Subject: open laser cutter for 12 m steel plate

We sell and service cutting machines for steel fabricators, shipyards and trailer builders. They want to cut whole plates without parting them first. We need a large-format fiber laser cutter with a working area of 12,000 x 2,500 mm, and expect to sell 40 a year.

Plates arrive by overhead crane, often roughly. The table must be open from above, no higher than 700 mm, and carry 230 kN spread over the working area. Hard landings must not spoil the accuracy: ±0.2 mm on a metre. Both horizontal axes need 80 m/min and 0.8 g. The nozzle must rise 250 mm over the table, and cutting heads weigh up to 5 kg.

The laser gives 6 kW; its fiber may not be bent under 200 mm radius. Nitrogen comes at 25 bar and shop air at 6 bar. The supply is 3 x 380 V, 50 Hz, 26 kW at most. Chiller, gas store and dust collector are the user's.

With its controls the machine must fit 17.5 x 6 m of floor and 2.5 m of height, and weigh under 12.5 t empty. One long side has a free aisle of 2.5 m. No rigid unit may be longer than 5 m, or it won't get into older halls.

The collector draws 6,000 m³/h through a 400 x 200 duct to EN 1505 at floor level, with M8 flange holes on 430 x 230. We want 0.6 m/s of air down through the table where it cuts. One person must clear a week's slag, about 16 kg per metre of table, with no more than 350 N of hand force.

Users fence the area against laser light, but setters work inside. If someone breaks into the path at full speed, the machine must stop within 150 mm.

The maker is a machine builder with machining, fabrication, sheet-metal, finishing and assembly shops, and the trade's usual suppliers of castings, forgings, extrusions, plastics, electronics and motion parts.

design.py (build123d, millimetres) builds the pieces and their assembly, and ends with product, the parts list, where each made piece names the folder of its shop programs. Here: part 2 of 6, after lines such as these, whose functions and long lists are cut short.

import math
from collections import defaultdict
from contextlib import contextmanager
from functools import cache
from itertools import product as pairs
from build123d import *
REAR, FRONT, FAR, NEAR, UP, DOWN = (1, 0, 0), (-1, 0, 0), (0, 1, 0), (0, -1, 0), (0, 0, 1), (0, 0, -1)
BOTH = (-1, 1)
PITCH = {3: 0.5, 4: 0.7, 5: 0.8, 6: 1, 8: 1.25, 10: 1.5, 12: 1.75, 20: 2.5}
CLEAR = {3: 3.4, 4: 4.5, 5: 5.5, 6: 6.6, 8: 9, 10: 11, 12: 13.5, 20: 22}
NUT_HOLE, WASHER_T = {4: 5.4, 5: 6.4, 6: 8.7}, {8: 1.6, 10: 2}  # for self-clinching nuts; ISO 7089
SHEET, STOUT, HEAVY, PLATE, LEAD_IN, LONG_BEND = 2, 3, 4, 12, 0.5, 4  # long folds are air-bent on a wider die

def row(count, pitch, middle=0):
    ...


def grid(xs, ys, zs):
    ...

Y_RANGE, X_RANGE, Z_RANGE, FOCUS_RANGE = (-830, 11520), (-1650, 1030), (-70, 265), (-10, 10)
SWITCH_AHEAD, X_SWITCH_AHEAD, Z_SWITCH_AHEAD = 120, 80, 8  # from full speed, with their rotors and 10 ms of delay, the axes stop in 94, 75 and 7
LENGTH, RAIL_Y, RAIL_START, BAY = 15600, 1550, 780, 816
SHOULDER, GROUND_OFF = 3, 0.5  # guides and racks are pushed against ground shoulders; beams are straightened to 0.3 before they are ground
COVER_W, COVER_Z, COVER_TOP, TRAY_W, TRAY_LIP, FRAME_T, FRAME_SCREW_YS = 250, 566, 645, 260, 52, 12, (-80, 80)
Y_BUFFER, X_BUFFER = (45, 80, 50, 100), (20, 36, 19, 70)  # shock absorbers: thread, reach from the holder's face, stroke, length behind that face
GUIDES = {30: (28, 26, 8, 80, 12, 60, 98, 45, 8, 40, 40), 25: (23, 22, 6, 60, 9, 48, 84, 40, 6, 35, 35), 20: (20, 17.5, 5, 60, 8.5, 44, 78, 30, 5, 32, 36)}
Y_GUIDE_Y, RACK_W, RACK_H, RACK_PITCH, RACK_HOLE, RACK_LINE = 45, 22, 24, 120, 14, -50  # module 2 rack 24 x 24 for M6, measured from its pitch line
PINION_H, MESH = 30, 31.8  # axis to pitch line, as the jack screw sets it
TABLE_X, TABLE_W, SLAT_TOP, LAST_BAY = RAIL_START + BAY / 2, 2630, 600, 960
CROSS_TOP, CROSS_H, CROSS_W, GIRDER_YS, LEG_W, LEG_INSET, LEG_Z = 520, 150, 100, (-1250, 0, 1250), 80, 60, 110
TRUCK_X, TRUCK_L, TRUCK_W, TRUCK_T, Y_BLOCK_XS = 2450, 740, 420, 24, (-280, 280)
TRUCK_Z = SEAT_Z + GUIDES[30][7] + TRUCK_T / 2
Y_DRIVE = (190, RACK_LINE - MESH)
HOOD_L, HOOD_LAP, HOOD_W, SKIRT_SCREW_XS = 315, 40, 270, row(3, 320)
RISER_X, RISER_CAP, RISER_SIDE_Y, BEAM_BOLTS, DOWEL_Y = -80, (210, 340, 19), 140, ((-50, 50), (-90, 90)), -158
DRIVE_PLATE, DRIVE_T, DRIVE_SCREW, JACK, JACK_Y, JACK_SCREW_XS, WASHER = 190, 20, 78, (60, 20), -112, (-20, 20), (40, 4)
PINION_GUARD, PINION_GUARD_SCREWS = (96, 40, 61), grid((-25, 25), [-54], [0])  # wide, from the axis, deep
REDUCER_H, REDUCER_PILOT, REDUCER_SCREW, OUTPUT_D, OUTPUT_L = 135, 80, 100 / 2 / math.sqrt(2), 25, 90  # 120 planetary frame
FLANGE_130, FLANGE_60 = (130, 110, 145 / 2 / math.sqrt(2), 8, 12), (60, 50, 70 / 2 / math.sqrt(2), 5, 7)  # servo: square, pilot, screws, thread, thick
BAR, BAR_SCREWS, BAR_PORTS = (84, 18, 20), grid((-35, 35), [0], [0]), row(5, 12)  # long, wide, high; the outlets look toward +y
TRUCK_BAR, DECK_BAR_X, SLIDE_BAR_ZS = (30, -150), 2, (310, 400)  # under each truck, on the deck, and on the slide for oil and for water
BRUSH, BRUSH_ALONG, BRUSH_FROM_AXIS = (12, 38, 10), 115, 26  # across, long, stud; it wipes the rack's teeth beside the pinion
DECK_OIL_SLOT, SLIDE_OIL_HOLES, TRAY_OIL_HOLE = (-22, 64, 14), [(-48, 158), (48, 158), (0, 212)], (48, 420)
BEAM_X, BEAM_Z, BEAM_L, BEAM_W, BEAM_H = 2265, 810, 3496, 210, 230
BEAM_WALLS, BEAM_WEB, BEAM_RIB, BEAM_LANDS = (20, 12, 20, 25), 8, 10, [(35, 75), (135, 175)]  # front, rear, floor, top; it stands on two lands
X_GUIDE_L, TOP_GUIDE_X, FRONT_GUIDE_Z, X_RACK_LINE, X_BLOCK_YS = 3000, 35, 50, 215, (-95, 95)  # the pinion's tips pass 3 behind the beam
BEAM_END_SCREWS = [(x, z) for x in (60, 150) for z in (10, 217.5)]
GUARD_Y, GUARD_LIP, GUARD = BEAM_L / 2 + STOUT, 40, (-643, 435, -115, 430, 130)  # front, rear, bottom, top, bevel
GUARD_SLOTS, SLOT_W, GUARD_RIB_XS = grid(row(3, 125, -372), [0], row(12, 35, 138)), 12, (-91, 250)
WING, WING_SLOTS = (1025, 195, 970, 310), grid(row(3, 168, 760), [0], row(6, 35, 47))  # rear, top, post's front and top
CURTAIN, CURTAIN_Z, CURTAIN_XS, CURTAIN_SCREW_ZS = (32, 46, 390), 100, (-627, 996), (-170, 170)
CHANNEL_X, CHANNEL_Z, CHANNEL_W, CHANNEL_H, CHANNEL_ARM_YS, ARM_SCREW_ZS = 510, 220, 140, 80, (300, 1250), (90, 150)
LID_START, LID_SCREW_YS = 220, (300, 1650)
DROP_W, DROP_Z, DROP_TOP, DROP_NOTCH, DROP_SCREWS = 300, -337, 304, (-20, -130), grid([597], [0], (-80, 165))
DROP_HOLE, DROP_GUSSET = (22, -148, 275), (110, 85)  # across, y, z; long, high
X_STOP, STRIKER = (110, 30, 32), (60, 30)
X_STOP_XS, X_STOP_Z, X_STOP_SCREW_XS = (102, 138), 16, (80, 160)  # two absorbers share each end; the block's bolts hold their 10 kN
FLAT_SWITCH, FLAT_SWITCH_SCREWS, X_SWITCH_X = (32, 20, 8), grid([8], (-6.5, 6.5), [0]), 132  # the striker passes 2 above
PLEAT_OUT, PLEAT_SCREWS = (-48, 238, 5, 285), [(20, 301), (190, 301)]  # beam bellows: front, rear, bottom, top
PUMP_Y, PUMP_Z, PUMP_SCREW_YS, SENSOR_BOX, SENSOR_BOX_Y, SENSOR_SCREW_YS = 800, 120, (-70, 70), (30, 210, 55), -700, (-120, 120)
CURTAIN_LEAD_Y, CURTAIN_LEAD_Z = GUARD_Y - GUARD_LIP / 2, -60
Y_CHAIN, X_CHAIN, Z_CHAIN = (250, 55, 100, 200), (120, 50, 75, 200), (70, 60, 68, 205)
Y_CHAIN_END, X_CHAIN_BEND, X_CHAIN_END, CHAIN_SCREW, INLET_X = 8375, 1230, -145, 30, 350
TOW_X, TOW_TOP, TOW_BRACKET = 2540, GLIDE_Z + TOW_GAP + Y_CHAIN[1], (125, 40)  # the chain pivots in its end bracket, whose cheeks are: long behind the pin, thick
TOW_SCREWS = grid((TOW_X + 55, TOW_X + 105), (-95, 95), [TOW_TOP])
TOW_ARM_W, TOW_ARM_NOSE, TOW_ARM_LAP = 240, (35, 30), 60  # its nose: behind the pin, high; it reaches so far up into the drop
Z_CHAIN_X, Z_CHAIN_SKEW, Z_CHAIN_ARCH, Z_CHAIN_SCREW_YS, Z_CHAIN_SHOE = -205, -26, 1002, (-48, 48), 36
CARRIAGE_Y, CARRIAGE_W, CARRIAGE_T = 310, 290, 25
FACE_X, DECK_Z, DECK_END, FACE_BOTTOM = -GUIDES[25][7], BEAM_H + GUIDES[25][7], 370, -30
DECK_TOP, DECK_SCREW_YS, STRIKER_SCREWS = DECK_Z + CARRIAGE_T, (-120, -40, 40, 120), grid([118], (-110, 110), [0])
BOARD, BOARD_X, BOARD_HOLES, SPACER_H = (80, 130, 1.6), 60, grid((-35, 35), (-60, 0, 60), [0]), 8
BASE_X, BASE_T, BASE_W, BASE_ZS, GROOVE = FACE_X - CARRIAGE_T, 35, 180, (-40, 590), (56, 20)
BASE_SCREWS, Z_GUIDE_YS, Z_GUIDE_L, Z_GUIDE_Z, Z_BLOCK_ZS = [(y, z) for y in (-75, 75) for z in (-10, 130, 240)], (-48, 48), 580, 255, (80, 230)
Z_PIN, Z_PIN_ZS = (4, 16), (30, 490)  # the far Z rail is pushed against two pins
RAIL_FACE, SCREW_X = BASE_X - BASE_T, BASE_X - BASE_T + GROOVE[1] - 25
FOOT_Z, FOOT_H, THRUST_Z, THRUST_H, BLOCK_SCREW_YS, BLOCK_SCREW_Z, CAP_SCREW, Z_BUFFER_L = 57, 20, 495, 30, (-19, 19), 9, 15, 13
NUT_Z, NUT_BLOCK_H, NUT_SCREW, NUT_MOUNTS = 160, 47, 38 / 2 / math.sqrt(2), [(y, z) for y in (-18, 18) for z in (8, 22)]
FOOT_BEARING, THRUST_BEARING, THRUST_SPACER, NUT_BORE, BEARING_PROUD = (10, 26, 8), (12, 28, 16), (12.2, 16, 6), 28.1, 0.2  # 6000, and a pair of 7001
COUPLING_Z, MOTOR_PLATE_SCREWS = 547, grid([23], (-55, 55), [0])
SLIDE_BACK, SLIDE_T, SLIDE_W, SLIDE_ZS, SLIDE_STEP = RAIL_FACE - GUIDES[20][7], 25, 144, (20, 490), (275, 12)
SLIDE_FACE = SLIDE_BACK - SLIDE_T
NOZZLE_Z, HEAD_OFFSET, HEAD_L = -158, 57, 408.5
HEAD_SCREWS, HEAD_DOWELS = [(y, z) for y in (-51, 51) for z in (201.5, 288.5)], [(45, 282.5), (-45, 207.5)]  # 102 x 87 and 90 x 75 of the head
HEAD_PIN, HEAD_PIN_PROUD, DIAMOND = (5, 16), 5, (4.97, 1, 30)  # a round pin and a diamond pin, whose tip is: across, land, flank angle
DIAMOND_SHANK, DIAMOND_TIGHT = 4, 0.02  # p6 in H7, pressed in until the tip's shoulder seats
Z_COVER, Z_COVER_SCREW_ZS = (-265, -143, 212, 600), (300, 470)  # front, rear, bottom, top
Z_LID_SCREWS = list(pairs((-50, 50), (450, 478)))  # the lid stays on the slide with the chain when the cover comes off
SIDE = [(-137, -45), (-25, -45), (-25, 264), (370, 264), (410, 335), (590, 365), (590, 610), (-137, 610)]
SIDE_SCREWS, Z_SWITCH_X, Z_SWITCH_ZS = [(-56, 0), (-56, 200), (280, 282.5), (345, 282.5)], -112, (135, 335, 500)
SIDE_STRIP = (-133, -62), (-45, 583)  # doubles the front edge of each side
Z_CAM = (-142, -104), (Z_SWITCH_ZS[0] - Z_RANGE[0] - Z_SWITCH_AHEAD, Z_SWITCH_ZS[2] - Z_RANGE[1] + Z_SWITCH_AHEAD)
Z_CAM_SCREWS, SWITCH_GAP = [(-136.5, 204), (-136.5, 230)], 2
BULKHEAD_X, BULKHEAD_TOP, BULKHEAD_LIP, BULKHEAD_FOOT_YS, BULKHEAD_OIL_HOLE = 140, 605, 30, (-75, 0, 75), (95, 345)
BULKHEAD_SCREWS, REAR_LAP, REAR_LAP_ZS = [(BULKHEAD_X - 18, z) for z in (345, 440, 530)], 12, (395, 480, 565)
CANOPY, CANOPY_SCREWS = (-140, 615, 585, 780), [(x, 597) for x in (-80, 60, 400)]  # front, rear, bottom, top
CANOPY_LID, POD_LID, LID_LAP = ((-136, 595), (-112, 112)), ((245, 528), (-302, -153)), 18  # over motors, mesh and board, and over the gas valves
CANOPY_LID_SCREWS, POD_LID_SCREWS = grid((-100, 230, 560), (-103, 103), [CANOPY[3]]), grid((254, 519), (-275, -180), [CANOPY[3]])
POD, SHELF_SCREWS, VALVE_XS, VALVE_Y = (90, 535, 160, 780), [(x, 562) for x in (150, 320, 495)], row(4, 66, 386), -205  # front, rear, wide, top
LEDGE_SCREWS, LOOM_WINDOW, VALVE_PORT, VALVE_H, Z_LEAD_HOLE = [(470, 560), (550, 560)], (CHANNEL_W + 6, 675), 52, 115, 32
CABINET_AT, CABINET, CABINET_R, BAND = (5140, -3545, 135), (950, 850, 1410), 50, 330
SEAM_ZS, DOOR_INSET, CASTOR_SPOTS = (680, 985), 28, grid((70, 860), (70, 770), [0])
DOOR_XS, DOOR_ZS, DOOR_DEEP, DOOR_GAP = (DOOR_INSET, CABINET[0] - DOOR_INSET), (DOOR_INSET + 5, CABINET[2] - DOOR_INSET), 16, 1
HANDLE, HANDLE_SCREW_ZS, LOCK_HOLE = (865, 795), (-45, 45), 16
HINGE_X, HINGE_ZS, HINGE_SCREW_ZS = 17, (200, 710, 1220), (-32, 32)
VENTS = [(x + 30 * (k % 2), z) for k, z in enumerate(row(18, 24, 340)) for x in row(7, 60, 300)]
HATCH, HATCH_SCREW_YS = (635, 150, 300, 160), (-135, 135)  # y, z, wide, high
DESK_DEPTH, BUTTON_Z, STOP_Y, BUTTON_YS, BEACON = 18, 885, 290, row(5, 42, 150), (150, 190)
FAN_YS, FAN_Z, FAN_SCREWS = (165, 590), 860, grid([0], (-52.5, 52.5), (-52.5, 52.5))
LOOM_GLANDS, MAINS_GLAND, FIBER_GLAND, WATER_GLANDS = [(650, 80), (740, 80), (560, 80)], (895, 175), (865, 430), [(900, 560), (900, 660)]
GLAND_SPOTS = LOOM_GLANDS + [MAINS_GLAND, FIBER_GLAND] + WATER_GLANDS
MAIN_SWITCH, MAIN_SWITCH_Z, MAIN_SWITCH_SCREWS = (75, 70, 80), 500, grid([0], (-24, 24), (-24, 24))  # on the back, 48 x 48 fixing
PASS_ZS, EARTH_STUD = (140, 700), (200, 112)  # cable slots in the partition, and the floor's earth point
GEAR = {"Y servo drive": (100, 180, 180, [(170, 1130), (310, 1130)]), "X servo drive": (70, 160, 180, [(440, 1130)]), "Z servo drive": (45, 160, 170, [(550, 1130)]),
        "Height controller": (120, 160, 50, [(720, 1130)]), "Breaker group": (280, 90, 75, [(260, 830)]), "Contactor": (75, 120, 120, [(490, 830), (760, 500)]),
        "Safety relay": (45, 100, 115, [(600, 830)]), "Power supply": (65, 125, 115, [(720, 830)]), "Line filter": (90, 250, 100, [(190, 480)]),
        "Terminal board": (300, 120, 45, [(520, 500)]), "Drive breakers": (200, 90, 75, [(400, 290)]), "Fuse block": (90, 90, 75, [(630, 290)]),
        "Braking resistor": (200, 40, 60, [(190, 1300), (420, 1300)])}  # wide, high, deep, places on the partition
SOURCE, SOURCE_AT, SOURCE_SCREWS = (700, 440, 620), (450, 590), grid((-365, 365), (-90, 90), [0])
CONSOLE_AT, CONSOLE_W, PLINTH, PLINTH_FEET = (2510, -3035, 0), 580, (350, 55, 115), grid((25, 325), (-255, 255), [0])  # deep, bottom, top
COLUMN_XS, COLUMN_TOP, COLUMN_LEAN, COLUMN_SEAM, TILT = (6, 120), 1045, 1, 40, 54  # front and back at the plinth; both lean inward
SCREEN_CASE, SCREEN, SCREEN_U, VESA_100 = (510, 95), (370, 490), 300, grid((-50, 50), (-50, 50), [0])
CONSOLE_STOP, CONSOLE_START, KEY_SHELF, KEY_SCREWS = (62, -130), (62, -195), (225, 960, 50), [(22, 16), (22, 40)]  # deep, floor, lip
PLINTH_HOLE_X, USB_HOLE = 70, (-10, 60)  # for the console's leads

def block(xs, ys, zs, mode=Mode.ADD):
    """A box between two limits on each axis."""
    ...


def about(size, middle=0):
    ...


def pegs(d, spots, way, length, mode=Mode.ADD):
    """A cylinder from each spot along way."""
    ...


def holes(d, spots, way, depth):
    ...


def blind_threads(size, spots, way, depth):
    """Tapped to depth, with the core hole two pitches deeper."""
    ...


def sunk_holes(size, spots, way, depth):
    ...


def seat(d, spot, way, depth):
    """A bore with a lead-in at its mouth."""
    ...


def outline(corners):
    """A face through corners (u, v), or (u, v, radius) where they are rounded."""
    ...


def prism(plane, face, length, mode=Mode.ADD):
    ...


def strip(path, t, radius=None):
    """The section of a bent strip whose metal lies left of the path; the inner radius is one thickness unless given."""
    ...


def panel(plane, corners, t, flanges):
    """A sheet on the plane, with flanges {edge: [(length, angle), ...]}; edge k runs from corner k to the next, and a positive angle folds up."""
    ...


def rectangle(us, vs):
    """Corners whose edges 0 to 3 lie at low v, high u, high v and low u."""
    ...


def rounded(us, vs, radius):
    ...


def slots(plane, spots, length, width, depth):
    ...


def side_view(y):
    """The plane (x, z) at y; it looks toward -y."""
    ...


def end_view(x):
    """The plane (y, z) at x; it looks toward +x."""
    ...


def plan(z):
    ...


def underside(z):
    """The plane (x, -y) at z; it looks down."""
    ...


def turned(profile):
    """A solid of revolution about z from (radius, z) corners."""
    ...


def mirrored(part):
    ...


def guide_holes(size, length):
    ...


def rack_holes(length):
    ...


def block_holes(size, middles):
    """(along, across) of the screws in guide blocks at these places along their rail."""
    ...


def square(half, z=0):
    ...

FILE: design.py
def make_end_shelf():
    """Closes the long last bay behind its zone."""
    with BuildPart() as shelf:
        block((-CROSS_W / 2, LAST_BAY - BAY - CROSS_W / 2), about(2 * GIRDER_YS[2] - CROSS_W / 2), (0, HEAVY))
    return shelf.part


# ==== Gantry
TRUCK_TOP = TRUCK_T / 2
RISER_H = BEAM_Z - RISER_CAP[2] - TRUCK_Z - TRUCK_TOP
HOOD_SCREW_X = TRUCK_L / 2 - HOOD_LAP / 2


def drive_seat(at, brush):
    """Opening and threads for a reducer plate, its jack block, the pinion's guard and the oil brush, in a plate whose top is at this place; the rack lies toward +y."""
    spots = lambda points: [(at * Pos(point)).position for point in points]
    holes(90, spots([(0, 0, 0)]), DOWN, CARRIAGE_T)
    holes(10, spots(square(DRIVE_SCREW)), DOWN, CARRIAGE_T)
    holes(6, spots(grid(JACK_SCREW_XS, [JACK_Y], [0])), DOWN, CARRIAGE_T)
    holes(5, spots(PINION_GUARD_SCREWS), DOWN, CARRIAGE_T)
    holes(8, spots([(brush, BRUSH_FROM_AXIS, 0)]), DOWN, CARRIAGE_T)


def make_far_truck_plate():
    with BuildPart() as truck:
        prism(plan(-TRUCK_TOP), rounded(about(TRUCK_L), about(TRUCK_W), 6), TRUCK_T)
        holes(CLEAR[8], [(x, Y_GUIDE_Y + y, TRUCK_TOP) for x, y in block_holes(30, Y_BLOCK_XS)], DOWN, TRUCK_T)
        holes(25, [(RISER_X + x, y, TRUCK_TOP) for x, y in pairs(*BEAM_BOLTS)], DOWN, TRUCK_T)  # lets the key reach the beam's bolts
        drive_seat(Pos(*Y_DRIVE, TRUCK_TOP), -BRUSH_ALONG)
        blind_threads(4, [(TRUCK_BAR[0] + x, TRUCK_BAR[1], -TRUCK_TOP) for x, _, _ in BAR_SCREWS], UP, 12)
        holes(6, grid((-HOOD_SCREW_X, HOOD_SCREW_X), FRAME_SCREW_YS, [TRUCK_TOP]), DOWN, TRUCK_T)
        blind_threads(6, grid(SKIRT_SCREW_XS, [TRUCK_W / 2], [0]), NEAR, 12)
    return truck.part


def make_near_truck_plate():
    return mirrored(make_far_truck_plate())


def make_riser_side():
    with BuildPart() as side:
        prism(side_view(PLATE / 2), outline([(-155, 0), (155, 0), (155, 15), (95, RISER_H), (-95, RISER_H), (-155, 15)]), PLATE)
    return side.part


def make_riser_rib():
    with BuildPart() as rib:
        block(about(PLATE), about(2 * RISER_SIDE_Y - PLATE), (0, RISER_H))
        holes(60, [(-PLATE / 2, 0, RISER_H / 2)], REAR, PLATE)
    return rib.part


def make_riser_cap():
    with BuildPart() as cap:
        prism(plan(-RISER_CAP[2]), rounded(about(RISER_CAP[0]), about(RISER_CAP[1]), 6), RISER_CAP[2])
        holes(CLEAR[12], grid(*BEAM_BOLTS, [0]), DOWN, RISER_CAP[2])
        holes(8, [(0, DOWEL_Y, 0)], DOWN, RISER_CAP[2])
    return cap.part


def make_truck_hood():
    """Roofs the first pleats of a Y bellows."""
    half = HOOD_W / 2
    with BuildPart() as hood:
        prism(end_view(-HOOD_LAP), strip([(half, -50), (half, SHEET), (-half, SHEET), (-half, -50)], SHEET), HOOD_L + HOOD_LAP)
        for s in BOTH:
            block((-HOOD_LAP, 1), (s * (half - 3 * SHEET), s * half), (-50, SHEET), Mode.SUBTRACT)
        holes(CLEAR[6], grid([-HOOD_LAP / 2], FRAME_SCREW_YS, [0]), UP, SHEET)
    return hood.part


def make_truck_skirt():
    """Its lower flange is the flag for the Y limit switches."""
    with BuildPart() as skirt:
        prism(end_view(-TRUCK_L / 2), strip([(-55, -58), (STOUT, -58), (STOUT, 25)], STOUT), TRUCK_L)
        holes(CLEAR[6], grid(SKIRT_SCREW_XS, [0], [0]), FAR, STOUT)
    return skirt.part


def make_pinion_guard():
    """Hangs under a drive and keeps fingers and slag from the pinion; it is open toward the rack."""
    wide, back, deep = PINION_GUARD
    side = [(back + 14, 90)]
    with BuildPart() as guard:
        panel(Plane(origin=(0, -back, 0), x_dir=FRONT, z_dir=FAR), rectangle(about(wide), (-deep, -SHEET)), SHEET, {0: [(24, 90)], 1: side, 2: [(24, -90)], 3: side})
        holes(CLEAR[5], PINION_GUARD_SCREWS, DOWN, SHEET)
    return guard.part


def make_reducer_plate():
    with BuildPart() as plate:
        prism(plan(0), rounded(about(DRIVE_PLATE), about(DRIVE_PLATE), 8), DRIVE_T)
        seat(REDUCER_PILOT, (0, 0, DRIVE_T), DOWN, DRIVE_T)
        sunk_holes(10, square(REDUCER_SCREW), UP, DRIVE_T)
        slots(Plane(origin=(0, 0, 0), x_dir=FAR, z_dir=UP), [spot[:2] for spot in square(DRIVE_SCREW)], CLEAR[10] + 4, CLEAR[10], DRIVE_T)  # sets the mesh
    return plate.part


def make_jack_block():
    with BuildPart() as jack:
        block(about(JACK[0]), about(JACK[1]), (0, JACK[1]))
        holes(CLEAR[6], grid(JACK_SCREW_XS, [0], [0]), UP, JACK[1])
        holes(8, [(0, -JACK[1] / 2, JACK[1] / 2)], FAR, JACK[1])
    return jack.part


def make_pinion_washer():
    return make_ring(CLEAR[10], *WASHER)


# Shoulders on the crossbeam, (across x, up z): behind the top rail, ahead of the rack and under the front rail
BEAM_RIBS = [(about(BEAM_RIB, TOP_GUIDE_X + (GUIDES[25][0] + BEAM_RIB) / 2), (BEAM_H, BEAM_H + SHOULDER)), (about(BEAM_RIB, X_RACK_LINE - RACK_W - BEAM_RIB / 2), (BEAM_H, BEAM_H + SHOULDER)),
             ((-SHOULDER, 0), about(BEAM_RIB, FRONT_GUIDE_Z - (GUIDES[25][0] + BEAM_RIB) / 2))]
# A relief groove lets the wheel run out at the foot of each shoulder, (across x, up z)
TOP_SEAT, RACK_SEAT, FRONT_SEAT = about(GUIDES[25][0], TOP_GUIDE_X), (X_RACK_LINE - RACK_W, BEAM_W), about(GUIDES[25][0], FRONT_GUIDE_Z)
RELIEF_W, RELIEF_H = 2, 1
BEAM_RELIEFS = [((TOP_SEAT[1] - RELIEF_W, TOP_SEAT[1]), about(2 * RELIEF_H, BEAM_H)), ((RACK_SEAT[0], RACK_SEAT[0] + RELIEF_W), about(2 * RELIEF_H, BEAM_H)),
                (about(2 * RELIEF_H), (FRONT_SEAT[0], FRONT_SEAT[0] + RELIEF_W))]
# What is ground off the extrusion, (the way that it looks, across x, up z): the shoulders' flanks, the three seats and the floor's lands
FLANK_ZS, SEAT_ZS = (BEAM_H + RELIEF_H, BEAM_H + SHOULDER), (BEAM_H, BEAM_H + GROUND_OFF)
BEAM_GROUND = [("-X", (TOP_SEAT[1] - GROUND_OFF, TOP_SEAT[1]), FLANK_ZS), ("+X", (RACK_SEAT[0], RACK_SEAT[0] + GROUND_OFF), FLANK_ZS),
               ("+Z", (-SHOULDER, -RELIEF_H), (FRONT_SEAT[0], FRONT_SEAT[0] + GROUND_OFF)), ("-X", (-GROUND_OFF, 0), (FRONT_SEAT[0] + RELIEF_W, FRONT_SEAT[1])),
               ("+Z", (TOP_SEAT[0], TOP_SEAT[1] - RELIEF_W), SEAT_ZS), ("+Z", (RACK_SEAT[0] + RELIEF_W, RACK_SEAT[1]), SEAT_ZS), *[("-Z", xs, (-GROUND_OFF, 0)) for xs in BEAM_LANDS]]


def beam_section(extruded=False):
    """A box with crossed webs, thick walls behind the guides, and their shoulders."""
    front, rear, floor, top = BEAM_WALLS
    corners = [Vector(*corner) for corner in rectangle((front, BEAM_W - rear), (floor, BEAM_H - top))]
    middle, section = (corners[0] + corners[2]) / 2, outline(rectangle((0, BEAM_W), (1, BEAM_H)))
    for xs, zs in BEAM_RIBS + [(land, (0, 1)) for land in BEAM_LANDS] + [stock[1:] for stock in BEAM_GROUND if extruded]:
        section += outline(rectangle(xs, zs))
    for xs, zs in BEAM_RELIEFS:
        section -= outline(rectangle(xs, zs))
    for a, b in zip(corners, corners[1:] + corners[:1]):
        slope, way, inward = math.radians((b - a).get_angle(middle - a)), (b - a).normalized(), (middle - (a + b) / 2).normalized()
        points = a + way * (BEAM_WEB / 2 / math.sin(slope)), b - way * (BEAM_WEB / 2 / math.sin(slope)), middle - inward * (BEAM_WEB / 2 / math.cos(slope))
        section -= outline([(point.X, point.Y, 4) for point in points])
    return section


X_END_Y = (X_RANGE[1] - X_RANGE[0] + CARRIAGE_W) / 2
X_STOP_Y, X_SWITCH_Y = X_END_Y + X_BUFFER[1] + X_STOP[1] / 2, X_END_Y - X_SWITCH_AHEAD
CAP_X = TRUCK_X + RISER_X - BEAM_X


def make_crossbeam():
    ys = guide_holes(25, X_GUIDE_L)
    with BuildPart() as beam:
        prism(side_view(BEAM_L / 2), beam_section(), BEAM_L)
        blind_threads(6, grid([TOP_GUIDE_X], ys, [BEAM_H]), DOWN, 14)
        holes(10, grid(X_STOP_SCREW_XS, (-X_STOP_Y, X_STOP_Y), [BEAM_H]), DOWN, BEAM_WALLS[3])
        blind_threads(3, [(X_SWITCH_X + x, s * X_SWITCH_Y + y, BEAM_H) for x, y, _ in FLAT_SWITCH_SCREWS for s in BOTH], DOWN, 8)
        blind_threads(6, grid([0], ys, [FRONT_GUIDE_Z]), REAR, 14)
        blind_threads(6, grid([X_RACK_LINE - RACK_HOLE], rack_holes(X_GUIDE_L), [BEAM_H]), DOWN, 15)
        holes(12, [(CAP_X + x, s * RAIL_Y + y, 0) for x, y in pairs(*BEAM_BOLTS) for s in BOTH], UP, BEAM_WALLS[2])
        holes(8, [(CAP_X, s * (RAIL_Y + DOWEL_Y), 0) for s in BOTH], UP, BEAM_WALLS[2])
        holes(8, grid([BEAM_W], [s * y + 22 for y in CHANNEL_ARM_YS for s in BOTH], ARM_SCREW_ZS), FRONT, BEAM_WALLS[1])
        holes(6, grid([BEAM_W], [PUMP_Y + y for y in PUMP_SCREW_YS] + [SENSOR_BOX_Y + y for y in SENSOR_SCREW_YS], [PUMP_Z]), FRONT, BEAM_WALLS[1])
        for s in BOTH:
            blind_threads(8, [(x, s * BEAM_L / 2, z) for x, z in BEAM_END_SCREWS], (0, -s, 0), 17)
    return beam.part


def make_x_stop_block():
    long, thick, high = X_STOP
    with BuildPart() as stop:
        block(about(long, sum(X_STOP_SCREW_XS) / 2), about(thick), (0, high))
        holes(CLEAR[10], grid(X_STOP_SCREW_XS, [0], [0]), UP, high)
        holes(X_BUFFER[0] + 0.5, grid(X_STOP_XS, [-thick / 2], [X_STOP_Z]), FAR, thick)
    return stop.part


def make_far_guard(rear_slots=True):
    """Drawn on its outer face, with the flanges toward -y."""
    front, rear, bottom, top, bevel = GUARD
    lip = [(GUARD_LIP, 90)]
    with BuildPart() as guard:
        panel(side_view(0), [(front, bottom), (rear, bottom), (rear, top), (front + bevel, top), (front, top - bevel)], STOUT, {0: lip, 1: lip, 2: lip, 3: lip})
        slots(side_view(0), [(x, z) for x, _, z in GUARD_SLOTS if z - x < top - front - bevel - 110], 90, SLOT_W, STOUT)
        if rear_slots:
            slots(side_view(0), [(rear - 62, z) for _, _, z in WING_SLOTS[:6]], 70, SLOT_W, STOUT)
        holes(CLEAR[8], [(x, 0, z) for x, z in BEAM_END_SCREWS], NEAR, STOUT)
        holes(CLEAR[4], [(x, 0, z) for x, z in PLEAT_SCREWS], NEAR, STOUT)
        holes(CLEAR[5], grid([CURTAIN_XS[0]], [0], [CURTAIN_Z + z for z in CURTAIN_SCREW_ZS]), NEAR, STOUT)
    return guard.part


def make_near_guard():
    return mirrored(make_far_guard(rear_slots=False))


def make_guard_rib():
    with BuildPart() as rib:
        prism(end_view(0), rounded(about(GUARD_LIP - 2 * STOUT), (GUARD[2] + STOUT, GUARD[3] - STOUT), STOUT + 1), HEAVY)
        holes(18, [(0, 0, CURTAIN_LEAD_Z)], REAR, HEAVY)  # light curtain's lead
    return rib.part


def make_far_wing(with_drop=False):
    """The guard's rear part, welded to it along web and lips; it carries the second light curtain."""
    (rear, top, post, post_top), front, bottom = WING, GUARD[1], GUARD[2]
    lip = [(GUARD_LIP, 90)]
    with BuildPart() as wing:
        panel(side_view(0), [(front, bottom), (rear, bottom), (rear, post_top), (post, post_top), (post, top), (front, top)], STOUT, {0: lip, 1: lip, 5: lip})
        slots(side_view(0), [(x, z) for x, _, z in WING_SLOTS], 70, SLOT_W, STOUT)
        holes(CLEAR[5], grid([CURTAIN_XS[1]], [0], [CURTAIN_Z + z for z in CURTAIN_SCREW_ZS]), NEAR, STOUT)
        if with_drop:
            holes(NUT_HOLE[5], DROP_SCREWS, NEAR, STOUT)
    return wing.part


def make_near_wing():
    return mirrored(make_far_wing(with_drop=True))


def make_chain_tray():
    """One half, from the middle of the gantry toward +y."""
    half = CHANNEL_W / 2
    with BuildPart() as tray:
        prism(side_view(GUARD_Y), strip([(-half, CHANNEL_H), (-half, 0), (half, 0), (half, CHANNEL_H)], SHEET), GUARD_Y - 0.5)
        holes(NUT_HOLE[4], grid([-half], LID_SCREW_YS, [CHANNEL_H - 12]), REAR, CHANNEL_W)
        holes(CLEAR[6], grid(row(2, 2 * CHAIN_SCREW), [-X_CHAIN_END], [0]), UP, SHEET)
        holes(16, [(-TRAY_OIL_HOLE[0], TRAY_OIL_HOLE[1], 0)], UP, SHEET)
    return tray.part


def make_tray_lid():
    half, top = CHANNEL_W / 2 + SHEET, DROP_TOP - CHANNEL_Z
    with BuildPart() as lid:
        prism(side_view(GUARD_Y - 1), strip([(half, top - 28), (half, top), (-half, top), (-half, top - 28)], SHEET), GUARD_Y - 1 - LID_START)
        holes(CLEAR[4], grid([-half], LID_SCREW_YS, [CHANNEL_H - 12]), REAR, 2 * half)
    return lid.part


def make_tray_arm():
    near, far = about(CHANNEL_W, CHANNEL_X)
    with BuildPart() as arm:
        panel(Plane(origin=(0, 0, 0), x_dir=UP, z_dir=FAR), [(60, BEAM_W), (185, BEAM_W), (185, near - 60), (CHANNEL_Z, near), (CHANNEL_Z, far), (CHANNEL_Z - 25, far)], HEAVY, {0: [(40, 90)]})
        holes(CLEAR[8], grid([BEAM_W], [22], ARM_SCREW_ZS), REAR, HEAVY)
        slots(side_view(HEAVY), [(near + 40, CHANNEL_Z - 21)], 70, 24, HEAVY)  # cables to the far truck
    return arm.part


def make_drop_front():
    """Front of the cable drop; drawn from the near guard's face."""
    x, outer, top, (clear, truck_top) = CHANNEL_X - CHANNEL_W / 2, SHEET - DROP_W, DROP_TOP - SHEET, DROP_NOTCH
    with BuildPart() as front:
        prism(end_view(x), outline([(outer, DROP_Z), (clear, DROP_Z), (clear, truck_top), (0, truck_top), (0, top), (outer, top)]), STOUT)
        holes(DROP_HOLE[0], [(x, *DROP_HOLE[1:])], REAR, STOUT)
    return front.part


def make_drop_gusset():
    """Flares the drop's outer wall at its foot, beside the Y chain's end."""
    x, (long, high) = CHANNEL_X - CHANNEL_W / 2, DROP_GUSSET
    with BuildPart() as gusset:
        prism(side_view(SHEET - DROP_W), outline([(x - long, DROP_Z), (x, DROP_Z), (x, DROP_Z + high), (x - long, DROP_Z + 12)]), SHEET)
    return gusset.part


def make_drop_back():
    x, (clear, truck_top) = CHANNEL_X + CHANNEL_W / 2, DROP_NOTCH
    corners = [(DROP_Z, -DROP_W), (DROP_TOP, -DROP_W), (DROP_TOP, -SHEET), (truck_top, -SHEET), (truck_top, clear), (DROP_Z, clear)]
    with BuildPart() as back:
        panel(Plane(origin=(x, 0, 0), x_dir=UP, z_dir=FRONT), corners, SHEET, {0: [(CHANNEL_W, 90)], 1: [(CHANNEL_W, 90)], 2: [(32, -90)]})
        holes(CLEAR[5], DROP_SCREWS, NEAR, SHEET)
    return back.part


def make_tow_arm():
    """Reaches down from between the drop's walls to the Y chain's end bracket; the lines rise between its cheeks"""
    front, rear = about(CHANNEL_W, BEAM_X + CHANNEL_X)
    front, rear, mouth, half = front + STOUT, rear - SHEET, BEAM_Z + DROP_Z, TOW_ARM_W / 2
    nose, heel, low, top = TOW_X + TOW_ARM_NOSE[0], TOW_X + TOW_BRACKET[0], TOW_TOP + TOW_ARM_NOSE[1], mouth + TOW_ARM_LAP
    cheek = [(nose, TOW_TOP), (heel, TOW_TOP), (heel, TOW_TOP + 5 * STOUT, STOUT), (rear, low), (rear, top), (front, top), (front, mouth - STOUT), (nose, low)]
    with BuildPart() as arm:
        prism(end_view(nose), strip([(-half, top), (-half, TOW_TOP), (half, TOW_TOP), (half, top)], STOUT), rear - nose)
        prism(side_view(half), outline(cheek), TOW_ARM_W, Mode.INTERSECT)
        holes(CLEAR[6], TOW_SCREWS, UP, STOUT)
    return arm.part


# ==== Carriage and Z unit
X_DRIVE = Pos(X_RACK_LINE + MESH, 0, DECK_TOP) * Rot(0, 0, 90)
HALF = CARRIAGE_W / 2
GROOVE_X = RAIL_FACE + GROOVE[1]
BULKHEAD_FEET = grid([BULKHEAD_SCREWS[0][0]], BULKHEAD_FOOT_YS, [DECK_TOP])
Z_PINS = grid([RAIL_FACE], [Z_GUIDE_YS[1] + (GUIDES[20][0] + Z_PIN[0]) / 2], Z_PIN_ZS)

def make_carriage_face():
    with BuildPart() as face:
        block((BASE_X, FACE_X), about(CARRIAGE_W), (FACE_BOTTOM, DECK_TOP))
        sunk_holes(6, [(BASE_X, y, FRONT_GUIDE_Z + z) for y, z in block_holes(25, X_BLOCK_YS)], REAR, CARRIAGE_T)
        sunk_holes(8, grid([BASE_X], DECK_SCREW_YS, [DECK_Z + CARRIAGE_T / 2]), REAR, CARRIAGE_T)
        holes(8, [(BASE_X, y, z) for y, z in BASE_SCREWS], REAR, CARRIAGE_T)
        for s in BOTH:
            blind_threads(5, [(x, s * HALF, z) for x, z in SIDE_SCREWS[:2]], (0, -s, 0), 10)
    return face.part


def make_carriage_deck():
    with BuildPart() as deck:
        block((FACE_X, DECK_END), about(CARRIAGE_W), (DECK_Z, DECK_TOP))
        sunk_holes(6, [(TOP_GUIDE_X + x, y, DECK_TOP) for y, x in block_holes(25, X_BLOCK_YS)] + [(x, y, DECK_TOP) for x, y, _ in STRIKER_SCREWS], DOWN, CARRIAGE_T)
        drive_seat(X_DRIVE, BRUSH_ALONG)
        slots(Plane(origin=(DECK_OIL_SLOT[0], 0, DECK_Z), x_dir=FAR, z_dir=UP), [(0, 0)], *DECK_OIL_SLOT[1:], CARRIAGE_T)
        blind_threads(4, [(DECK_BAR_X, y, DECK_TOP) for y, _, _ in BAR_SCREWS], DOWN, 12)
        blind_threads(6, BULKHEAD_FEET, DOWN, 16)
        blind_threads(3, [(BOARD_X + x, y, DECK_TOP) for x, y, _ in BOARD_HOLES], DOWN, 8)
        blind_threads(8, grid([FACE_X], DECK_SCREW_YS, [DECK_Z + CARRIAGE_T / 2]), REAR, 21)
        for s in BOTH:
            blind_threads(5, [(x, s * HALF, z) for x, z in SIDE_SCREWS[2:]], (0, -s, 0), 10)
    return deck.part


def make_x_striker():
    with BuildPart() as striker:
        block(about(STRIKER[0], STRIKER_SCREWS[0][0]), about(CARRIAGE_W), (-STRIKER[1], 0))
        blind_threads(6, STRIKER_SCREWS, DOWN, 14)
    return striker.part


def make_junction_board():
    with BuildPart() as board:
        with BuildSketch():
            Rectangle(*BOARD[:2])
            with Locations(*[spot[:2] for spot in BOARD_HOLES]):
                Circle(1.6, mode=Mode.SUBTRACT)
        extrude(amount=BOARD[2])
    return board.part


def make_z_base():
    with BuildPart() as base:
        block((RAIL_FACE, BASE_X), about(BASE_W), BASE_ZS)
        block((RAIL_FACE, GROOVE_X), about(GROOVE[0]), BASE_ZS, Mode.SUBTRACT)
        sunk_holes(8, [(RAIL_FACE, y, z) for y, z in BASE_SCREWS], REAR, BASE_T)
        blind_threads(5, grid([RAIL_FACE], Z_GUIDE_YS, [Z_GUIDE_Z + z for z in guide_holes(20, Z_GUIDE_L)]), REAR, 13)
        holes(5, grid([GROOVE_X], BLOCK_SCREW_YS, (FOOT_Z + BLOCK_SCREW_Z, THRUST_Z + BLOCK_SCREW_Z)), REAR, BASE_T)
        blind_threads(6, [(SCREW_X + x, y, BASE_ZS[1]) for x, y, _ in MOTOR_PLATE_SCREWS], DOWN, 15)
        holes(Z_PIN[0], Z_PINS, REAR, BASE_T)
    return base.part


def bearing_block(height):
    """Drawn about the ball screw; its foot is 25 from the axis, as on BK and BF 12 supports."""
    block((-21, 25), about(50), (0, height))
    holes(20.5, [(0, 0, 0)], UP, height)
    sunk_holes(5, grid([-21], BLOCK_SCREW_YS, [BLOCK_SCREW_Z]), REAR, 46)


def make_foot_block():
    with BuildPart() as foot:
        bearing_block(FOOT_H)
        seat(FOOT_BEARING[1], (0, 0, FOOT_H), DOWN, FOOT_BEARING[2] + 1)  # the bearing is free to float
    return foot.part


def make_thrust_block():
    with BuildPart() as thrust:
        bearing_block(THRUST_H)
        seat(THRUST_BEARING[1], (0, 0, THRUST_H), DOWN, THRUST_BEARING[2] - BEARING_PROUD)  # the cap presses on the outer rings
        blind_threads(3, square(CAP_SCREW, THRUST_H), DOWN, 8)
    return thrust.part


def make_bearing_cap():
    with BuildPart() as cap:
        with BuildSketch():
            RectangleRounded(42, 42, 4)
            Circle(11.5, mode=Mode.SUBTRACT)
            with GridLocations(2 * CAP_SCREW, 2 * CAP_SCREW, 2, 2):
                Circle(CLEAR[3] / 2, mode=Mode.SUBTRACT)
        extrude(amount=HEAVY)
    return cap.part


def make_z_cam():
    """The only steel that comes within reach of the three Z switches."""
    with BuildPart() as cam:
        prism(side_view(0), rounded(*Z_CAM, 2), STOUT)
        holes(CLEAR[4], [(x, 0, z) for x, z in Z_CAM_SCREWS], NEAR, STOUT)
    return cam.part


def make_bearing_spacer():
    return make_ring(*THRUST_SPACER)


def make_nut_block():
    with BuildPart() as nut:
        block((SLIDE_BACK - SCREW_X, 21), about(48), (0, NUT_BLOCK_H))
        seat(NUT_BORE, (0, 0, NUT_BLOCK_H), DOWN, NUT_BLOCK_H)
        blind_threads(5, square(NUT_SCREW, NUT_BLOCK_H), DOWN, 12)
        blind_threads(5, [(SLIDE_BACK - SCREW_X, y, z) for y, z in NUT_MOUNTS], REAR, 13)
    return nut.part


def make_z_motor_plate():
    with BuildPart() as plate:
        prism(plan(0), rounded((-31, BASE_X - SCREW_X), about(130), 4), PLATE)
        seat(FLANGE_60[1], (0, 0, PLATE), DOWN, PLATE)
        holes(5, square(FLANGE_60[2]), UP, PLATE)
        holes(CLEAR[6], MOTOR_PLATE_SCREWS, UP, PLATE)
    return plate.part


SLIDE_DOWELS = [(SLIDE_FACE, y, NOZZLE_Z + z) for y, z in HEAD_DOWELS]


def make_z_slide():
    with BuildPart() as slide:
        block((SLIDE_FACE, SLIDE_BACK), about(SLIDE_W), SLIDE_ZS)
        block((SLIDE_FACE + SLIDE_STEP[1], SLIDE_BACK), about(SLIDE_W), (SLIDE_STEP[0], SLIDE_ZS[1]), Mode.SUBTRACT)  # passes the motor
        sunk_holes(5, [(SLIDE_FACE, rail + y, z) for z, y in block_holes(20, Z_BLOCK_ZS) for rail in Z_GUIDE_YS] + [(SLIDE_FACE, y, NUT_Z + z) for y, z in NUT_MOUNTS], REAR, SLIDE_T)
        blind_threads(6, [(SLIDE_FACE, y, NOZZLE_Z + z) for y, z in HEAD_SCREWS], REAR, 15)
        for d, spot in zip((HEAD_PIN[0], DIAMOND_SHANK), SLIDE_DOWELS):
            holes(d, [spot], REAR, SLIDE_T)
        blind_threads(4, [(x, -SLIDE_W / 2, z) for x, z in Z_CAM_SCREWS], FAR, 10)
        holes(4, [(SLIDE_FACE, y, z) for y, _, _ in BAR_SCREWS for z in SLIDE_BAR_ZS] + [(SLIDE_FACE, y, z) for y, z in Z_LID_SCREWS], REAR, SLIDE_T)
        holes(14, [(SLIDE_FACE, y, z) for y, z in SLIDE_OIL_HOLES], REAR, SLIDE_T)
        for s in BOTH:
            blind_threads(4, grid([SLIDE_FACE + 6], [s * SLIDE_W / 2], Z_COVER_SCREW_ZS), (0, -s, 0), 10)
    return slide.part


def z_cover_path(inset=0.0, rear=Z_COVER[1]):
    front, half, bevel = Z_COVER[0] + inset, SLIDE_W / 2 + SHEET - inset, 22
    return [(rear, half), (front + bevel, half), (front, half - bevel), (front, bevel - half), (front + bevel, -half), (rear, -half)]


def make_z_cover():
    with BuildPart() as cover:
        prism(plan(Z_COVER[2]), strip(z_cover_path(), SHEET), Z_COVER[3] - Z_COVER[2])
        holes(CLEAR[4], grid([SLIDE_FACE + 6], [-SLIDE_W], Z_COVER_SCREW_ZS), FAR, 2 * SLIDE_W)
    return cover.part


Z_CHAIN_AT = Pos(Z_CHAIN_X, 0, 0) * Rot(0, 0, Z_CHAIN_SKEW)


def z_chain_screws(reach, z):
    return [(Z_CHAIN_AT * Pos(reach, y, z)).position for y in Z_CHAIN_SCREW_YS]


def make_z_cover_lid():
    """A bracket on the slide that carries the Z chain's moving end and closes the cover's top."""
    top = Z_COVER[3]
    with BuildPart() as lid:
        panel(underside(top), z_cover_path(SHEET + 0.5, SLIDE_FACE), STOUT, {5: [(top - Z_LID_SCREWS[0][1] + 12, 90)]})
        prism(Plane(Z_CHAIN_AT * Pos(0, 0, top - STOUT)), rounded(about(Z_CHAIN[1] - 10), about(Z_CHAIN[0] - 18), 6), STOUT, Mode.SUBTRACT)
        holes(NUT_HOLE[5], z_chain_screws(0, top), DOWN, STOUT)
        holes(CLEAR[4], [(SLIDE_FACE, y, z) for y, z in Z_LID_SCREWS], FRONT, STOUT)
    return lid.part


def carriage_side(rear):
    """Drawn on its outer face, with the flanges toward -y; the rear flanges of the two sides lap and are screwed together."""
    panel(side_view(0), [(min(x, rear), z) for x, z in SIDE], SHEET, {5: [(HALF + SHEET + REAR_LAP, 90)], 7: [(66, 90)]})
    holes(CLEAR[5], [(x, 0, z) for x, z in SIDE_SCREWS + BULKHEAD_SCREWS], NEAR, SHEET)
    holes(NUT_HOLE[4], [(x, 0, z) for x, z in PLEAT_SCREWS + CANOPY_SCREWS], NEAR, SHEET)


SIDE_REAR = SIDE[5][0]


def make_far_side():
    with BuildPart() as side:
        carriage_side(SIDE_REAR - SHEET)
        holes(NUT_HOLE[5], [(x, 0, z) for x, z in LEDGE_SCREWS], NEAR, SHEET)
        holes(NUT_HOLE[5], grid([SIDE_REAR], [-HALF - SHEET], REAR_LAP_ZS), FRONT, 2 * SHEET)
    return side.part


def make_near_side():
    with BuildPart() as side:
        carriage_side(SIDE_REAR)
        holes(CLEAR[5], grid([SIDE_REAR], [-HALF - SHEET], REAR_LAP_ZS), FRONT, SHEET)
        holes(NUT_HOLE[5], [(x, 0, z) for x, z in SHELF_SCREWS], NEAR, SHEET)
        holes(12.5, grid([Z_SWITCH_X], [0], Z_SWITCH_ZS), NEAR, SHEET)
        holes(9, grid([Z_SWITCH_X + Z_LEAD_HOLE], [0], Z_SWITCH_ZS), NEAR, SHEET)
        mirror(about=Plane.XZ, mode=Mode.REPLACE)
    return side.part


def make_side_strip(switches=False):
    with BuildPart() as doubler:
        prism(side_view(SHEET), rounded(*SIDE_STRIP, 3), SHEET)
        if switches:
            holes(12.5, grid([Z_SWITCH_X], [0], Z_SWITCH_ZS), FAR, SHEET)
            holes(18, grid([Z_SWITCH_X + Z_LEAD_HOLE], [0], Z_SWITCH_ZS), FAR, SHEET)
    return doubler.part


def make_switch_strip():
    return make_side_strip(switches=True)


def make_bulkhead():
    """Stands across the deck and holds both sides against the X axis's reversals"""
    lip = [(BULKHEAD_LIP, -90)]
    with BuildPart() as wall:
        panel(end_view(BULKHEAD_X), rectangle(about(CARRIAGE_W - 2 * STOUT), (DECK_TOP + STOUT, BULKHEAD_TOP)), STOUT, dict.fromkeys((0, 1, 3), lip))
        holes(CLEAR[6], BULKHEAD_FEET, UP, STOUT)
        holes(NUT_HOLE[5], at_y(HALF, BULKHEAD_SCREWS), NEAR, CARRIAGE_W)
        holes(26, [(BULKHEAD_X, *BULKHEAD_OIL_HOLE)], REAR, STOUT)
    return wall.part


def at_y(y, spots):
    return [(x, y, z) for x, z in spots]


def lid_opening(limits, front=LID_LAP):
    (x0, x1), (y0, y1) = limits
    prism(plan(CANOPY[3] - SHEET), rounded((x0 + front, x1 - LID_LAP), (y0 + LID_LAP, y1 - LID_LAP), 10), SHEET, Mode.SUBTRACT)


def make_canopy_lid(limits=CANOPY_LID, spots=tuple(CANOPY_LID_SCREWS)):
    with BuildPart() as lid:
        prism(plan(CANOPY[3]), rounded(*limits, 8), SHEET)
        holes(CLEAR[4], spots, UP, SHEET)
    return lid.part


def make_pod_lid():
    return make_canopy_lid(POD_LID, POD_LID_SCREWS)


CANOPY_HALF, X_CHAIN_Z = HALF + 2 * SHEET, CHANNEL_Z + SHEET + 2 * X_CHAIN[3]


def make_canopy():
    """With the pod it stays on the carriage and carries the Z chain; both are opened by their lids."""
    front, rear, bottom, top = CANOPY
    with BuildPart() as canopy:
        panel(underside(top), rectangle((front, rear), about(2 * CANOPY_HALF)), SHEET, dict.fromkeys(range(4), [(top - bottom, 90)]))
        holes(CLEAR[4], [(x, CANOPY_HALF, z) for x, z in CANOPY_SCREWS], NEAR, 2 * CANOPY_HALF)
        prism(side_view(CANOPY_HALF), rounded(about(LOOM_WINDOW[0], CHANNEL_X), (bottom - 10, LOOM_WINDOW[1]), 5), SHEET, Mode.SUBTRACT)  # cables from the X chain
        prism(side_view(SHEET - CANOPY_HALF), rounded((POD[0] + 25, POD[1] - 25), (620, 762), 10), SHEET, Mode.SUBTRACT)  # hoses to the valves
        lid_opening(CANOPY_LID, 10)
        holes(NUT_HOLE[4], CANOPY_LID_SCREWS, DOWN, SHEET)
    return canopy.part


Z_CHAIN_FOOT = grid([2 * Z_CHAIN[3] + x for x in Z_CHAIN_SCREW_YS], [-20], [POD[3]])
POD_NUTS = [(Z_CHAIN_AT * Pos(x, y, z - SHEET)).position for x, y, z in Z_CHAIN_FOOT]


def make_valve_pod():
    front, rear, width, top = POD
    wall = [(top - CANOPY[2], 90)]
    with BuildPart() as pod:
        panel(underside(top), rectangle((front, rear), (CANOPY_HALF, CANOPY_HALF + width)), SHEET, {1: wall, 2: wall, 3: wall})
        prism(Plane(Z_CHAIN_AT * Pos(2 * Z_CHAIN[3], -4, top - SHEET)), rounded(about(50), about(44), 8), SHEET, Mode.SUBTRACT)
        lid_opening(POD_LID)
        holes(NUT_HOLE[4], POD_LID_SCREWS, DOWN, SHEET)
        holes(NUT_HOLE[5], POD_NUTS, UP, SHEET)
    return pod.part


def make_valve_shelf():
    wall = -HALF - SHEET
    with BuildPart() as shelf:
        prism(end_view(POD[0]), strip([(wall, 545), (wall, CANOPY[2]), (-CANOPY_HALF - POD[2], CANOPY[2])], SHEET), POD[1] - POD[0])
        holes(CLEAR[5], [(x, wall, z) for x, z in SHELF_SCREWS], NEAR, SHEET)
        holes(NUT_HOLE[4], grid(VALVE_XS, row(2, 70, VALVE_Y), [CANOPY[2]]), DOWN, SHEET)
    return shelf.part


def make_chain_ledge():
    wall = HALF + SHEET
    with BuildPart() as ledge:
        prism(end_view(CHANNEL_X - CHANNEL_W / 2), strip([(wall + 110, X_CHAIN_Z), (wall, X_CHAIN_Z), (wall, 540)], STOUT), CHANNEL_W)
        holes(CLEAR[5], [(x, wall, z) for x, z in LEDGE_SCREWS], FAR, STOUT)
        holes(CLEAR[6], grid(row(2, 2 * CHAIN_SCREW, CHANNEL_X), [wall + 45], [X_CHAIN_Z]), DOWN, STOUT)
    return ledge.part


# ==== Cabinet
DEEP, WIDE, HIGH = CABINET
FLOOR_T = 8


def cabinet_wall():
    inner = CABINET_R - SHEET
    prism(side_view(STOUT), outline([(SHEET, FLOOR_T), (DEEP - SHEET, FLOOR_T), (DEEP - SHEET, HIGH - SHEET, inner), (SHEET, HIGH - SHEET, inner)]), STOUT)


FRAME_NUTS = grid([HINGE_X], [0], [z + dz for z in HINGE_ZS for dz in HINGE_SCREW_ZS])


def make_band_frame():
    with BuildPart() as frame:
        cabinet_wall()
        prism(side_view(STOUT), rounded((58, DEEP - 58), (60, HIGH - 55), 15), STOUT, Mode.SUBTRACT)
        holes(NUT_HOLE[5], FRAME_NUTS, FAR, STOUT)
    return frame.part


def make_main_frame():
    return make_band_frame()


def gear_screws(name):
    return [(0, s * (GEAR[name][1] / 2 + 10)) for s in BOTH]


PARTITION_NUTS = [(x + u, STOUT, z + v) for name in GEAR for x, z in GEAR[name][3] for u, v in gear_screws(name)]


def make_partition():
    with BuildPart() as partition:
        cabinet_wall()
        holes(NUT_HOLE[5], PARTITION_NUTS, NEAR, STOUT)
        slots(side_view(STOUT), [(DEEP / 2, z) for z in PASS_ZS], 400, 60, STOUT)
    return partition.part


def make_cabinet_floor():
    with BuildPart() as floor:
        block((SHEET, DEEP - SHEET), (0, WIDE), (0, FLOOR_T))
        holes(CLEAR[12], CASTOR_SPOTS, UP, FLOOR_T)
        holes(8, [(SOURCE_AT[0] + x, SOURCE_AT[1] + y, 0) for x, y, _ in SOURCE_SCREWS] + [(*EARTH_STUD, 0)], UP, FLOOR_T)
        holes(50.5, [(*spot, 0) for spot in GLAND_SPOTS], UP, FLOOR_T)
    return floor.part


def crown(y, width):
    prism(side_view(y + width), strip([(DEEP, SEAM_ZS[1]), (DEEP, HIGH), (0, HIGH), (0, SEAM_ZS[1])], SHEET, CABINET_R - SHEET), width)


def make_band_crown():
    with BuildPart() as band:
        crown(0, BAND)
        holes(22.5, [(*BEACON, HIGH)], DOWN, SHEET)
    return band.part


def make_main_crown():
    with BuildPart() as main:
        crown(BAND + 1, WIDE - BAND - 1)
    return main.part


def make_band_front():
    with BuildPart() as front:
        block((0, SHEET), (0, BAND), (0, SEAM_ZS[0] - 1))
    return front.part


def make_lower_front():
    y, z, wide, high = HATCH
    with BuildPart() as front:
        block((0, SHEET), (BAND + 1, WIDE), (0, SEAM_ZS[0] - 1))
        prism(end_view(0), rounded(about(wide - 60, y), about(high - 30, z), 8), SHEET, Mode.SUBTRACT)
        holes(NUT_HOLE[5], grid([0], [y + s for s in HATCH_SCREW_YS], [z]), REAR, SHEET)
    return front.part


def make_hatch():
    with BuildPart() as hatch:
        prism(end_view(0), rounded(about(HATCH[2]), about(HATCH[3]), 6), SHEET)
        holes(CLEAR[5], grid([0], HATCH_SCREW_YS, [0]), REAR, SHEET)
    return hatch.part


def make_middle_front():
    with BuildPart() as front:
        block((0, SHEET), (BAND + 1, WIDE), (SEAM_ZS[0] + 1, SEAM_ZS[1] - 1))
    return front.part


def make_button_panel():
    with BuildPart() as desk:
        panel(end_view(-DESK_DEPTH), rectangle((0, BAND), (SEAM_ZS[0], SEAM_ZS[1] - 1)), SHEET, dict.fromkeys(range(4), [(DESK_DEPTH + SHEET, 90)]))
        holes(22.5, grid([-DESK_DEPTH], BUTTON_YS + [STOP_Y], [BUTTON_Z]), REAR, SHEET)
    return desk.part


def back_wall(ys, fan):
    block((0, SHEET), ys, (0, SEAM_ZS[1] - 1))
    slots(end_view(0), [(fan, z) for z in row(7, 13, FAN_Z)], 90, 8, SHEET)
    holes(CLEAR[4], [(0, fan + y, FAN_Z + z) for _, y, z in FAN_SCREWS], REAR, SHEET)


def make_band_back():
    with BuildPart() as back:
        back_wall((0, BAND), FAN_YS[0])
        holes(13, [(0, MAINS_GLAND[1], MAIN_SWITCH_Z)], REAR, SHEET)
        holes(CLEAR[4], [(0, MAINS_GLAND[1] + y, MAIN_SWITCH_Z + z) for _, y, z in MAIN_SWITCH_SCREWS], REAR, SHEET)
    return back.part


def make_main_back():
    with BuildPart() as back:
        back_wall((BAND + 1, WIDE), FAN_YS[1])
    return back.part


DOOR_FACE = -DOOR_GAP - DOOR_DEEP


def make_vent_door():
    """A pan on three hinges, with a gasket, a lock and a filter mat behind its vents; drawn before the cabinet's wall at y = 0."""
    with BuildPart() as door:
        panel(side_view(DOOR_FACE + SHEET), rectangle((DOOR_XS[0] + SHEET, DOOR_XS[1] - SHEET), (DOOR_ZS[0] + SHEET, DOOR_ZS[1] - SHEET)), SHEET, dict.fromkeys(range(4), [(DOOR_DEEP - SHEET, -90)]))
        slots(side_view(DOOR_FACE + SHEET), VENTS, 42, 9, SHEET)
        lock_holes(DOOR_FACE)
    return door.part


def make_far_vent_door():
    return mirrored(make_vent_door())


def lock_holes(y):
    holes(CLEAR[5], grid([HANDLE[0]], [y], [HANDLE[1] + z for z in HANDLE_SCREW_ZS]), FAR, SHEET)
    holes(LOCK_HOLE, [(HANDLE[0], y, HANDLE[1])], FAR, SHEET)


def make_middle_door():
    """The belt across the near door."""
    with BuildPart() as middle:
        prism(side_view(DOOR_FACE), rounded((DOOR_XS[0] + 2 * SHEET, DOOR_XS[1] - 2 * SHEET), SEAM_ZS, 2), SHEET)
        lock_holes(DOOR_FACE - SHEET)
    return middle.part


# ==== Console
COLUMN_FRONT, COLUMN_BACK = Pos(COLUMN_XS[0], 0, PLINTH[2]) * Rot(0, COLUMN_LEAN, 0), Pos(COLUMN_XS[1], 0, PLINTH[2]) * Rot(0, -COLUMN_LEAN, 0)
SCREEN_AT = Pos((COLUMN_FRONT * Pos(0, 0, COLUMN_TOP - PLINTH[2])).position) * Rot(0, -TILT, 0)
SHELF_AT = COLUMN_FRONT * Pos(0, 0, KEY_SHELF[1] - PLINTH[2])


def make_plinth():
    deep, bottom, top = PLINTH
    with BuildPart() as plinth:
        panel(underside(top), rectangle((0, deep), about(CONSOLE_W + 20)), HEAVY, dict.fromkeys(range(4), [(top - bottom, 90)]))
        holes(40, [(PLINTH_HOLE_X, 0, top)], DOWN, HEAVY)
    return plinth.part


def make_foot_plate():
    """Lies under the plinth's top and takes the feet; with it the console leans over 11 degrees before it tips"""
    with BuildPart() as plate:
        prism(underside(0), rounded((10, PLINTH[0] - 10), about(CONSOLE_W), 6), PLATE)
        holes(8, PLINTH_FEET, DOWN, PLATE)
        holes(60, [(PLINTH_HOLE_X, 0, 0)], DOWN, PLATE)
    return plate.part


def column_half(at, flange, edge):
    """A leaning channel between the plinth and the screen case; its web is cut square, so far along it as the case allows at its edge."""
    half, corner = CONSOLE_W / 2, math.copysign(2 * SHEET, flange)
    path = [(flange, half), (0, half), (0, -half), (flange, -half)][::1 if flange > 0 else -1]
    top = (Plane(SCREEN_AT).to_local_coords((at * Pos(edge, 0, 0)).position).X / -Plane(SCREEN_AT).x_dir.dot(Plane(at).z_dir))
    prism(Plane(at).offset(-5), strip(path, SHEET), COLUMN_TOP)
    block((0, PLINTH[0]), about(2 * CONSOLE_W), (0, PLINTH[2]), Mode.SUBTRACT)
    prism(Plane(SCREEN_AT * Rot(0, 90, 0)), rounded(about(CONSOLE_W), about(2 * CONSOLE_W), 0), CONSOLE_W, Mode.SUBTRACT)
    prism(Plane(at).offset(top), rounded(sorted((-corner, corner)), about(2 * CONSOLE_W), 0), 50, Mode.SUBTRACT)


def shelf_screws(y):
    return [(SHELF_AT * Pos(x, y, z)).position for x, z in KEY_SCREWS]


def make_column_front():
    with BuildPart() as column:
        column_half(COLUMN_FRONT, COLUMN_SEAM, 2 * SHEET)
        holes(NUT_HOLE[5], shelf_screws(CONSOLE_W / 2), NEAR, CONSOLE_W)
        holes(16, [(SHELF_AT * Pos(0, *USB_HOLE)).position], Plane(SHELF_AT).x_dir, SHEET)
    return column.part


def make_column_back():
    with BuildPart() as column:
        column_half(COLUMN_BACK, -COLUMN_XS[1], 0)
        prism(Plane(COLUMN_FRONT).offset(-10), rounded((-COLUMN_XS[1], COLUMN_SEAM), about(2 * CONSOLE_W), 0), 2 * COLUMN_TOP, Mode.SUBTRACT)
    return column.part


def make_screen_case():
    """Drawn on its face, with x up the slope; its lower wall lies on the column's flanks."""
    with BuildPart() as case:
        panel(underside(0), rectangle((0, SCREEN_CASE[0]), about(CONSOLE_W + 4 * SHEET)), SHEET, dict.fromkeys(range(4), [(SCREEN_CASE[1], 90)]))
        prism(underside(0), rounded(about(SCREEN[0] - 18, SCREEN_U), about(SCREEN[1] - 18), 3), SHEET, Mode.SUBTRACT)
        holes(22.5, [(*CONSOLE_STOP, 0), (*CONSOLE_START, 0)], DOWN, SHEET)
        holes(40, [(0, 0, -SCREEN_CASE[1] / 2)], REAR, SHEET)
    return case.part


def make_screen_back():
    with BuildPart() as back:
        prism(plan(0), rounded((SHEET, SCREEN_CASE[0] - SHEET), about(CONSOLE_W + 2 * SHEET), 2), SHEET)
        holes(CLEAR[4], [(SCREEN_U + x, y, 0) for x, y, _ in VESA_100], UP, SHEET)
        slots(plan(0), pairs([SCREEN_U], row(5, 16, -170) + row(5, 16, 170)), 200, 7, SHEET)
    return back.part


def make_key_shelf():
    """Its sides run on as arms that are screwed to the column's flanks."""
    (deep, _, lip), half = KEY_SHELF, CONSOLE_W / 2 + SHEET
    with BuildPart() as shelf:
        panel(plan(0), rectangle((-deep, -1), (-half, half)), SHEET, {0: [(lip, 90)], 2: [(lip, 90)], 3: [(lip / 2, 90)]})
        for s in BOTH:
            block((-1, COLUMN_SEAM - 2), (s * (half - SHEET), s * half), (3 * SHEET, lip))
        holes(CLEAR[5], [(x, half, z) for x, z in KEY_SCREWS], NEAR, 2 * half)
    return shelf.part


# ==== Bought parts, modelled simply
SCREW_HEADS = {"Cap screw": {3: (5.5, 3, 2.5), 4: (7, 4, 3), 5: (8.5, 5, 4), 6: (10, 6, 5), 8: (13, 8, 6), 10: (16, 10, 8), 12: (18, 12, 10)},
               "Button screw": {4: (7.6, 2.2, 2.5), 5: (9.5, 2.75, 3), 6: (10.5, 3.3, 4), 8: (14, 4.4, 5)},
               "Hex bolt": {8: (13, 5.3, 0), 10: (16, 6.4, 0), 12: (18, 7.5, 0), 20: (30, 12.5, 0)}}  # across, high, key
STANDARDS = {"Cap screw": "ISO4762", "Button screw": "ISO7380", "Hex bolt": "ISO4017"}


def hexagon(across, zs, mode=Mode.ADD):
    prism(plan(zs[0]), outline([(across / math.sqrt(3) * math.cos(k * math.pi / 3), across / math.sqrt(3) * math.sin(k * math.pi / 3)) for k in range(6)]), zs[1] - zs[0], mode)


def thread(male, d, start, way, length, pitch=None):
    return {"male": male, "d": d, "pitch": pitch or PITCH[d], "from": list(start), "to": list(Vector(start) + Vector(way) * length)}


def tapped(d, spots, way, depth):
    return [thread(False, d, spot, way, depth) for spot in spots]


def make_screw(kind, size, length):
    across, high, key = SCREW_HEADS[kind][size]
    with BuildPart() as screw:
        pegs(size, [(0, 0, 0)], DOWN, length)
        if kind == "Hex bolt":
            hexagon(across, (0, high))
        else:
            turned([(0, 0), (across / 2, 0), (across / 2, high), (0, high)] if kind == "Cap screw" else [(0, 0), (across / 2, 0), (across / 2, 0.3 * high), (0.7 * key, high), (0, high)])
            hexagon(key, (0.45 * high, high), Mode.SUBTRACT)
    return screw.part


def make_nut(size, across, high):
    with BuildPart() as nut:
        hexagon(across, (0, high))
        holes(size, [(0, 0, 0)], UP, high)
    return nut.part


def make_lock_nut(size, across, flats, high):
    with BuildPart() as nut:
        hexagon(across, (0, flats))
        pegs(0.94 * across, [(0, 0, 0)], UP, high)
        holes(size, [(0, 0, 0)], UP, high)
    return nut.part
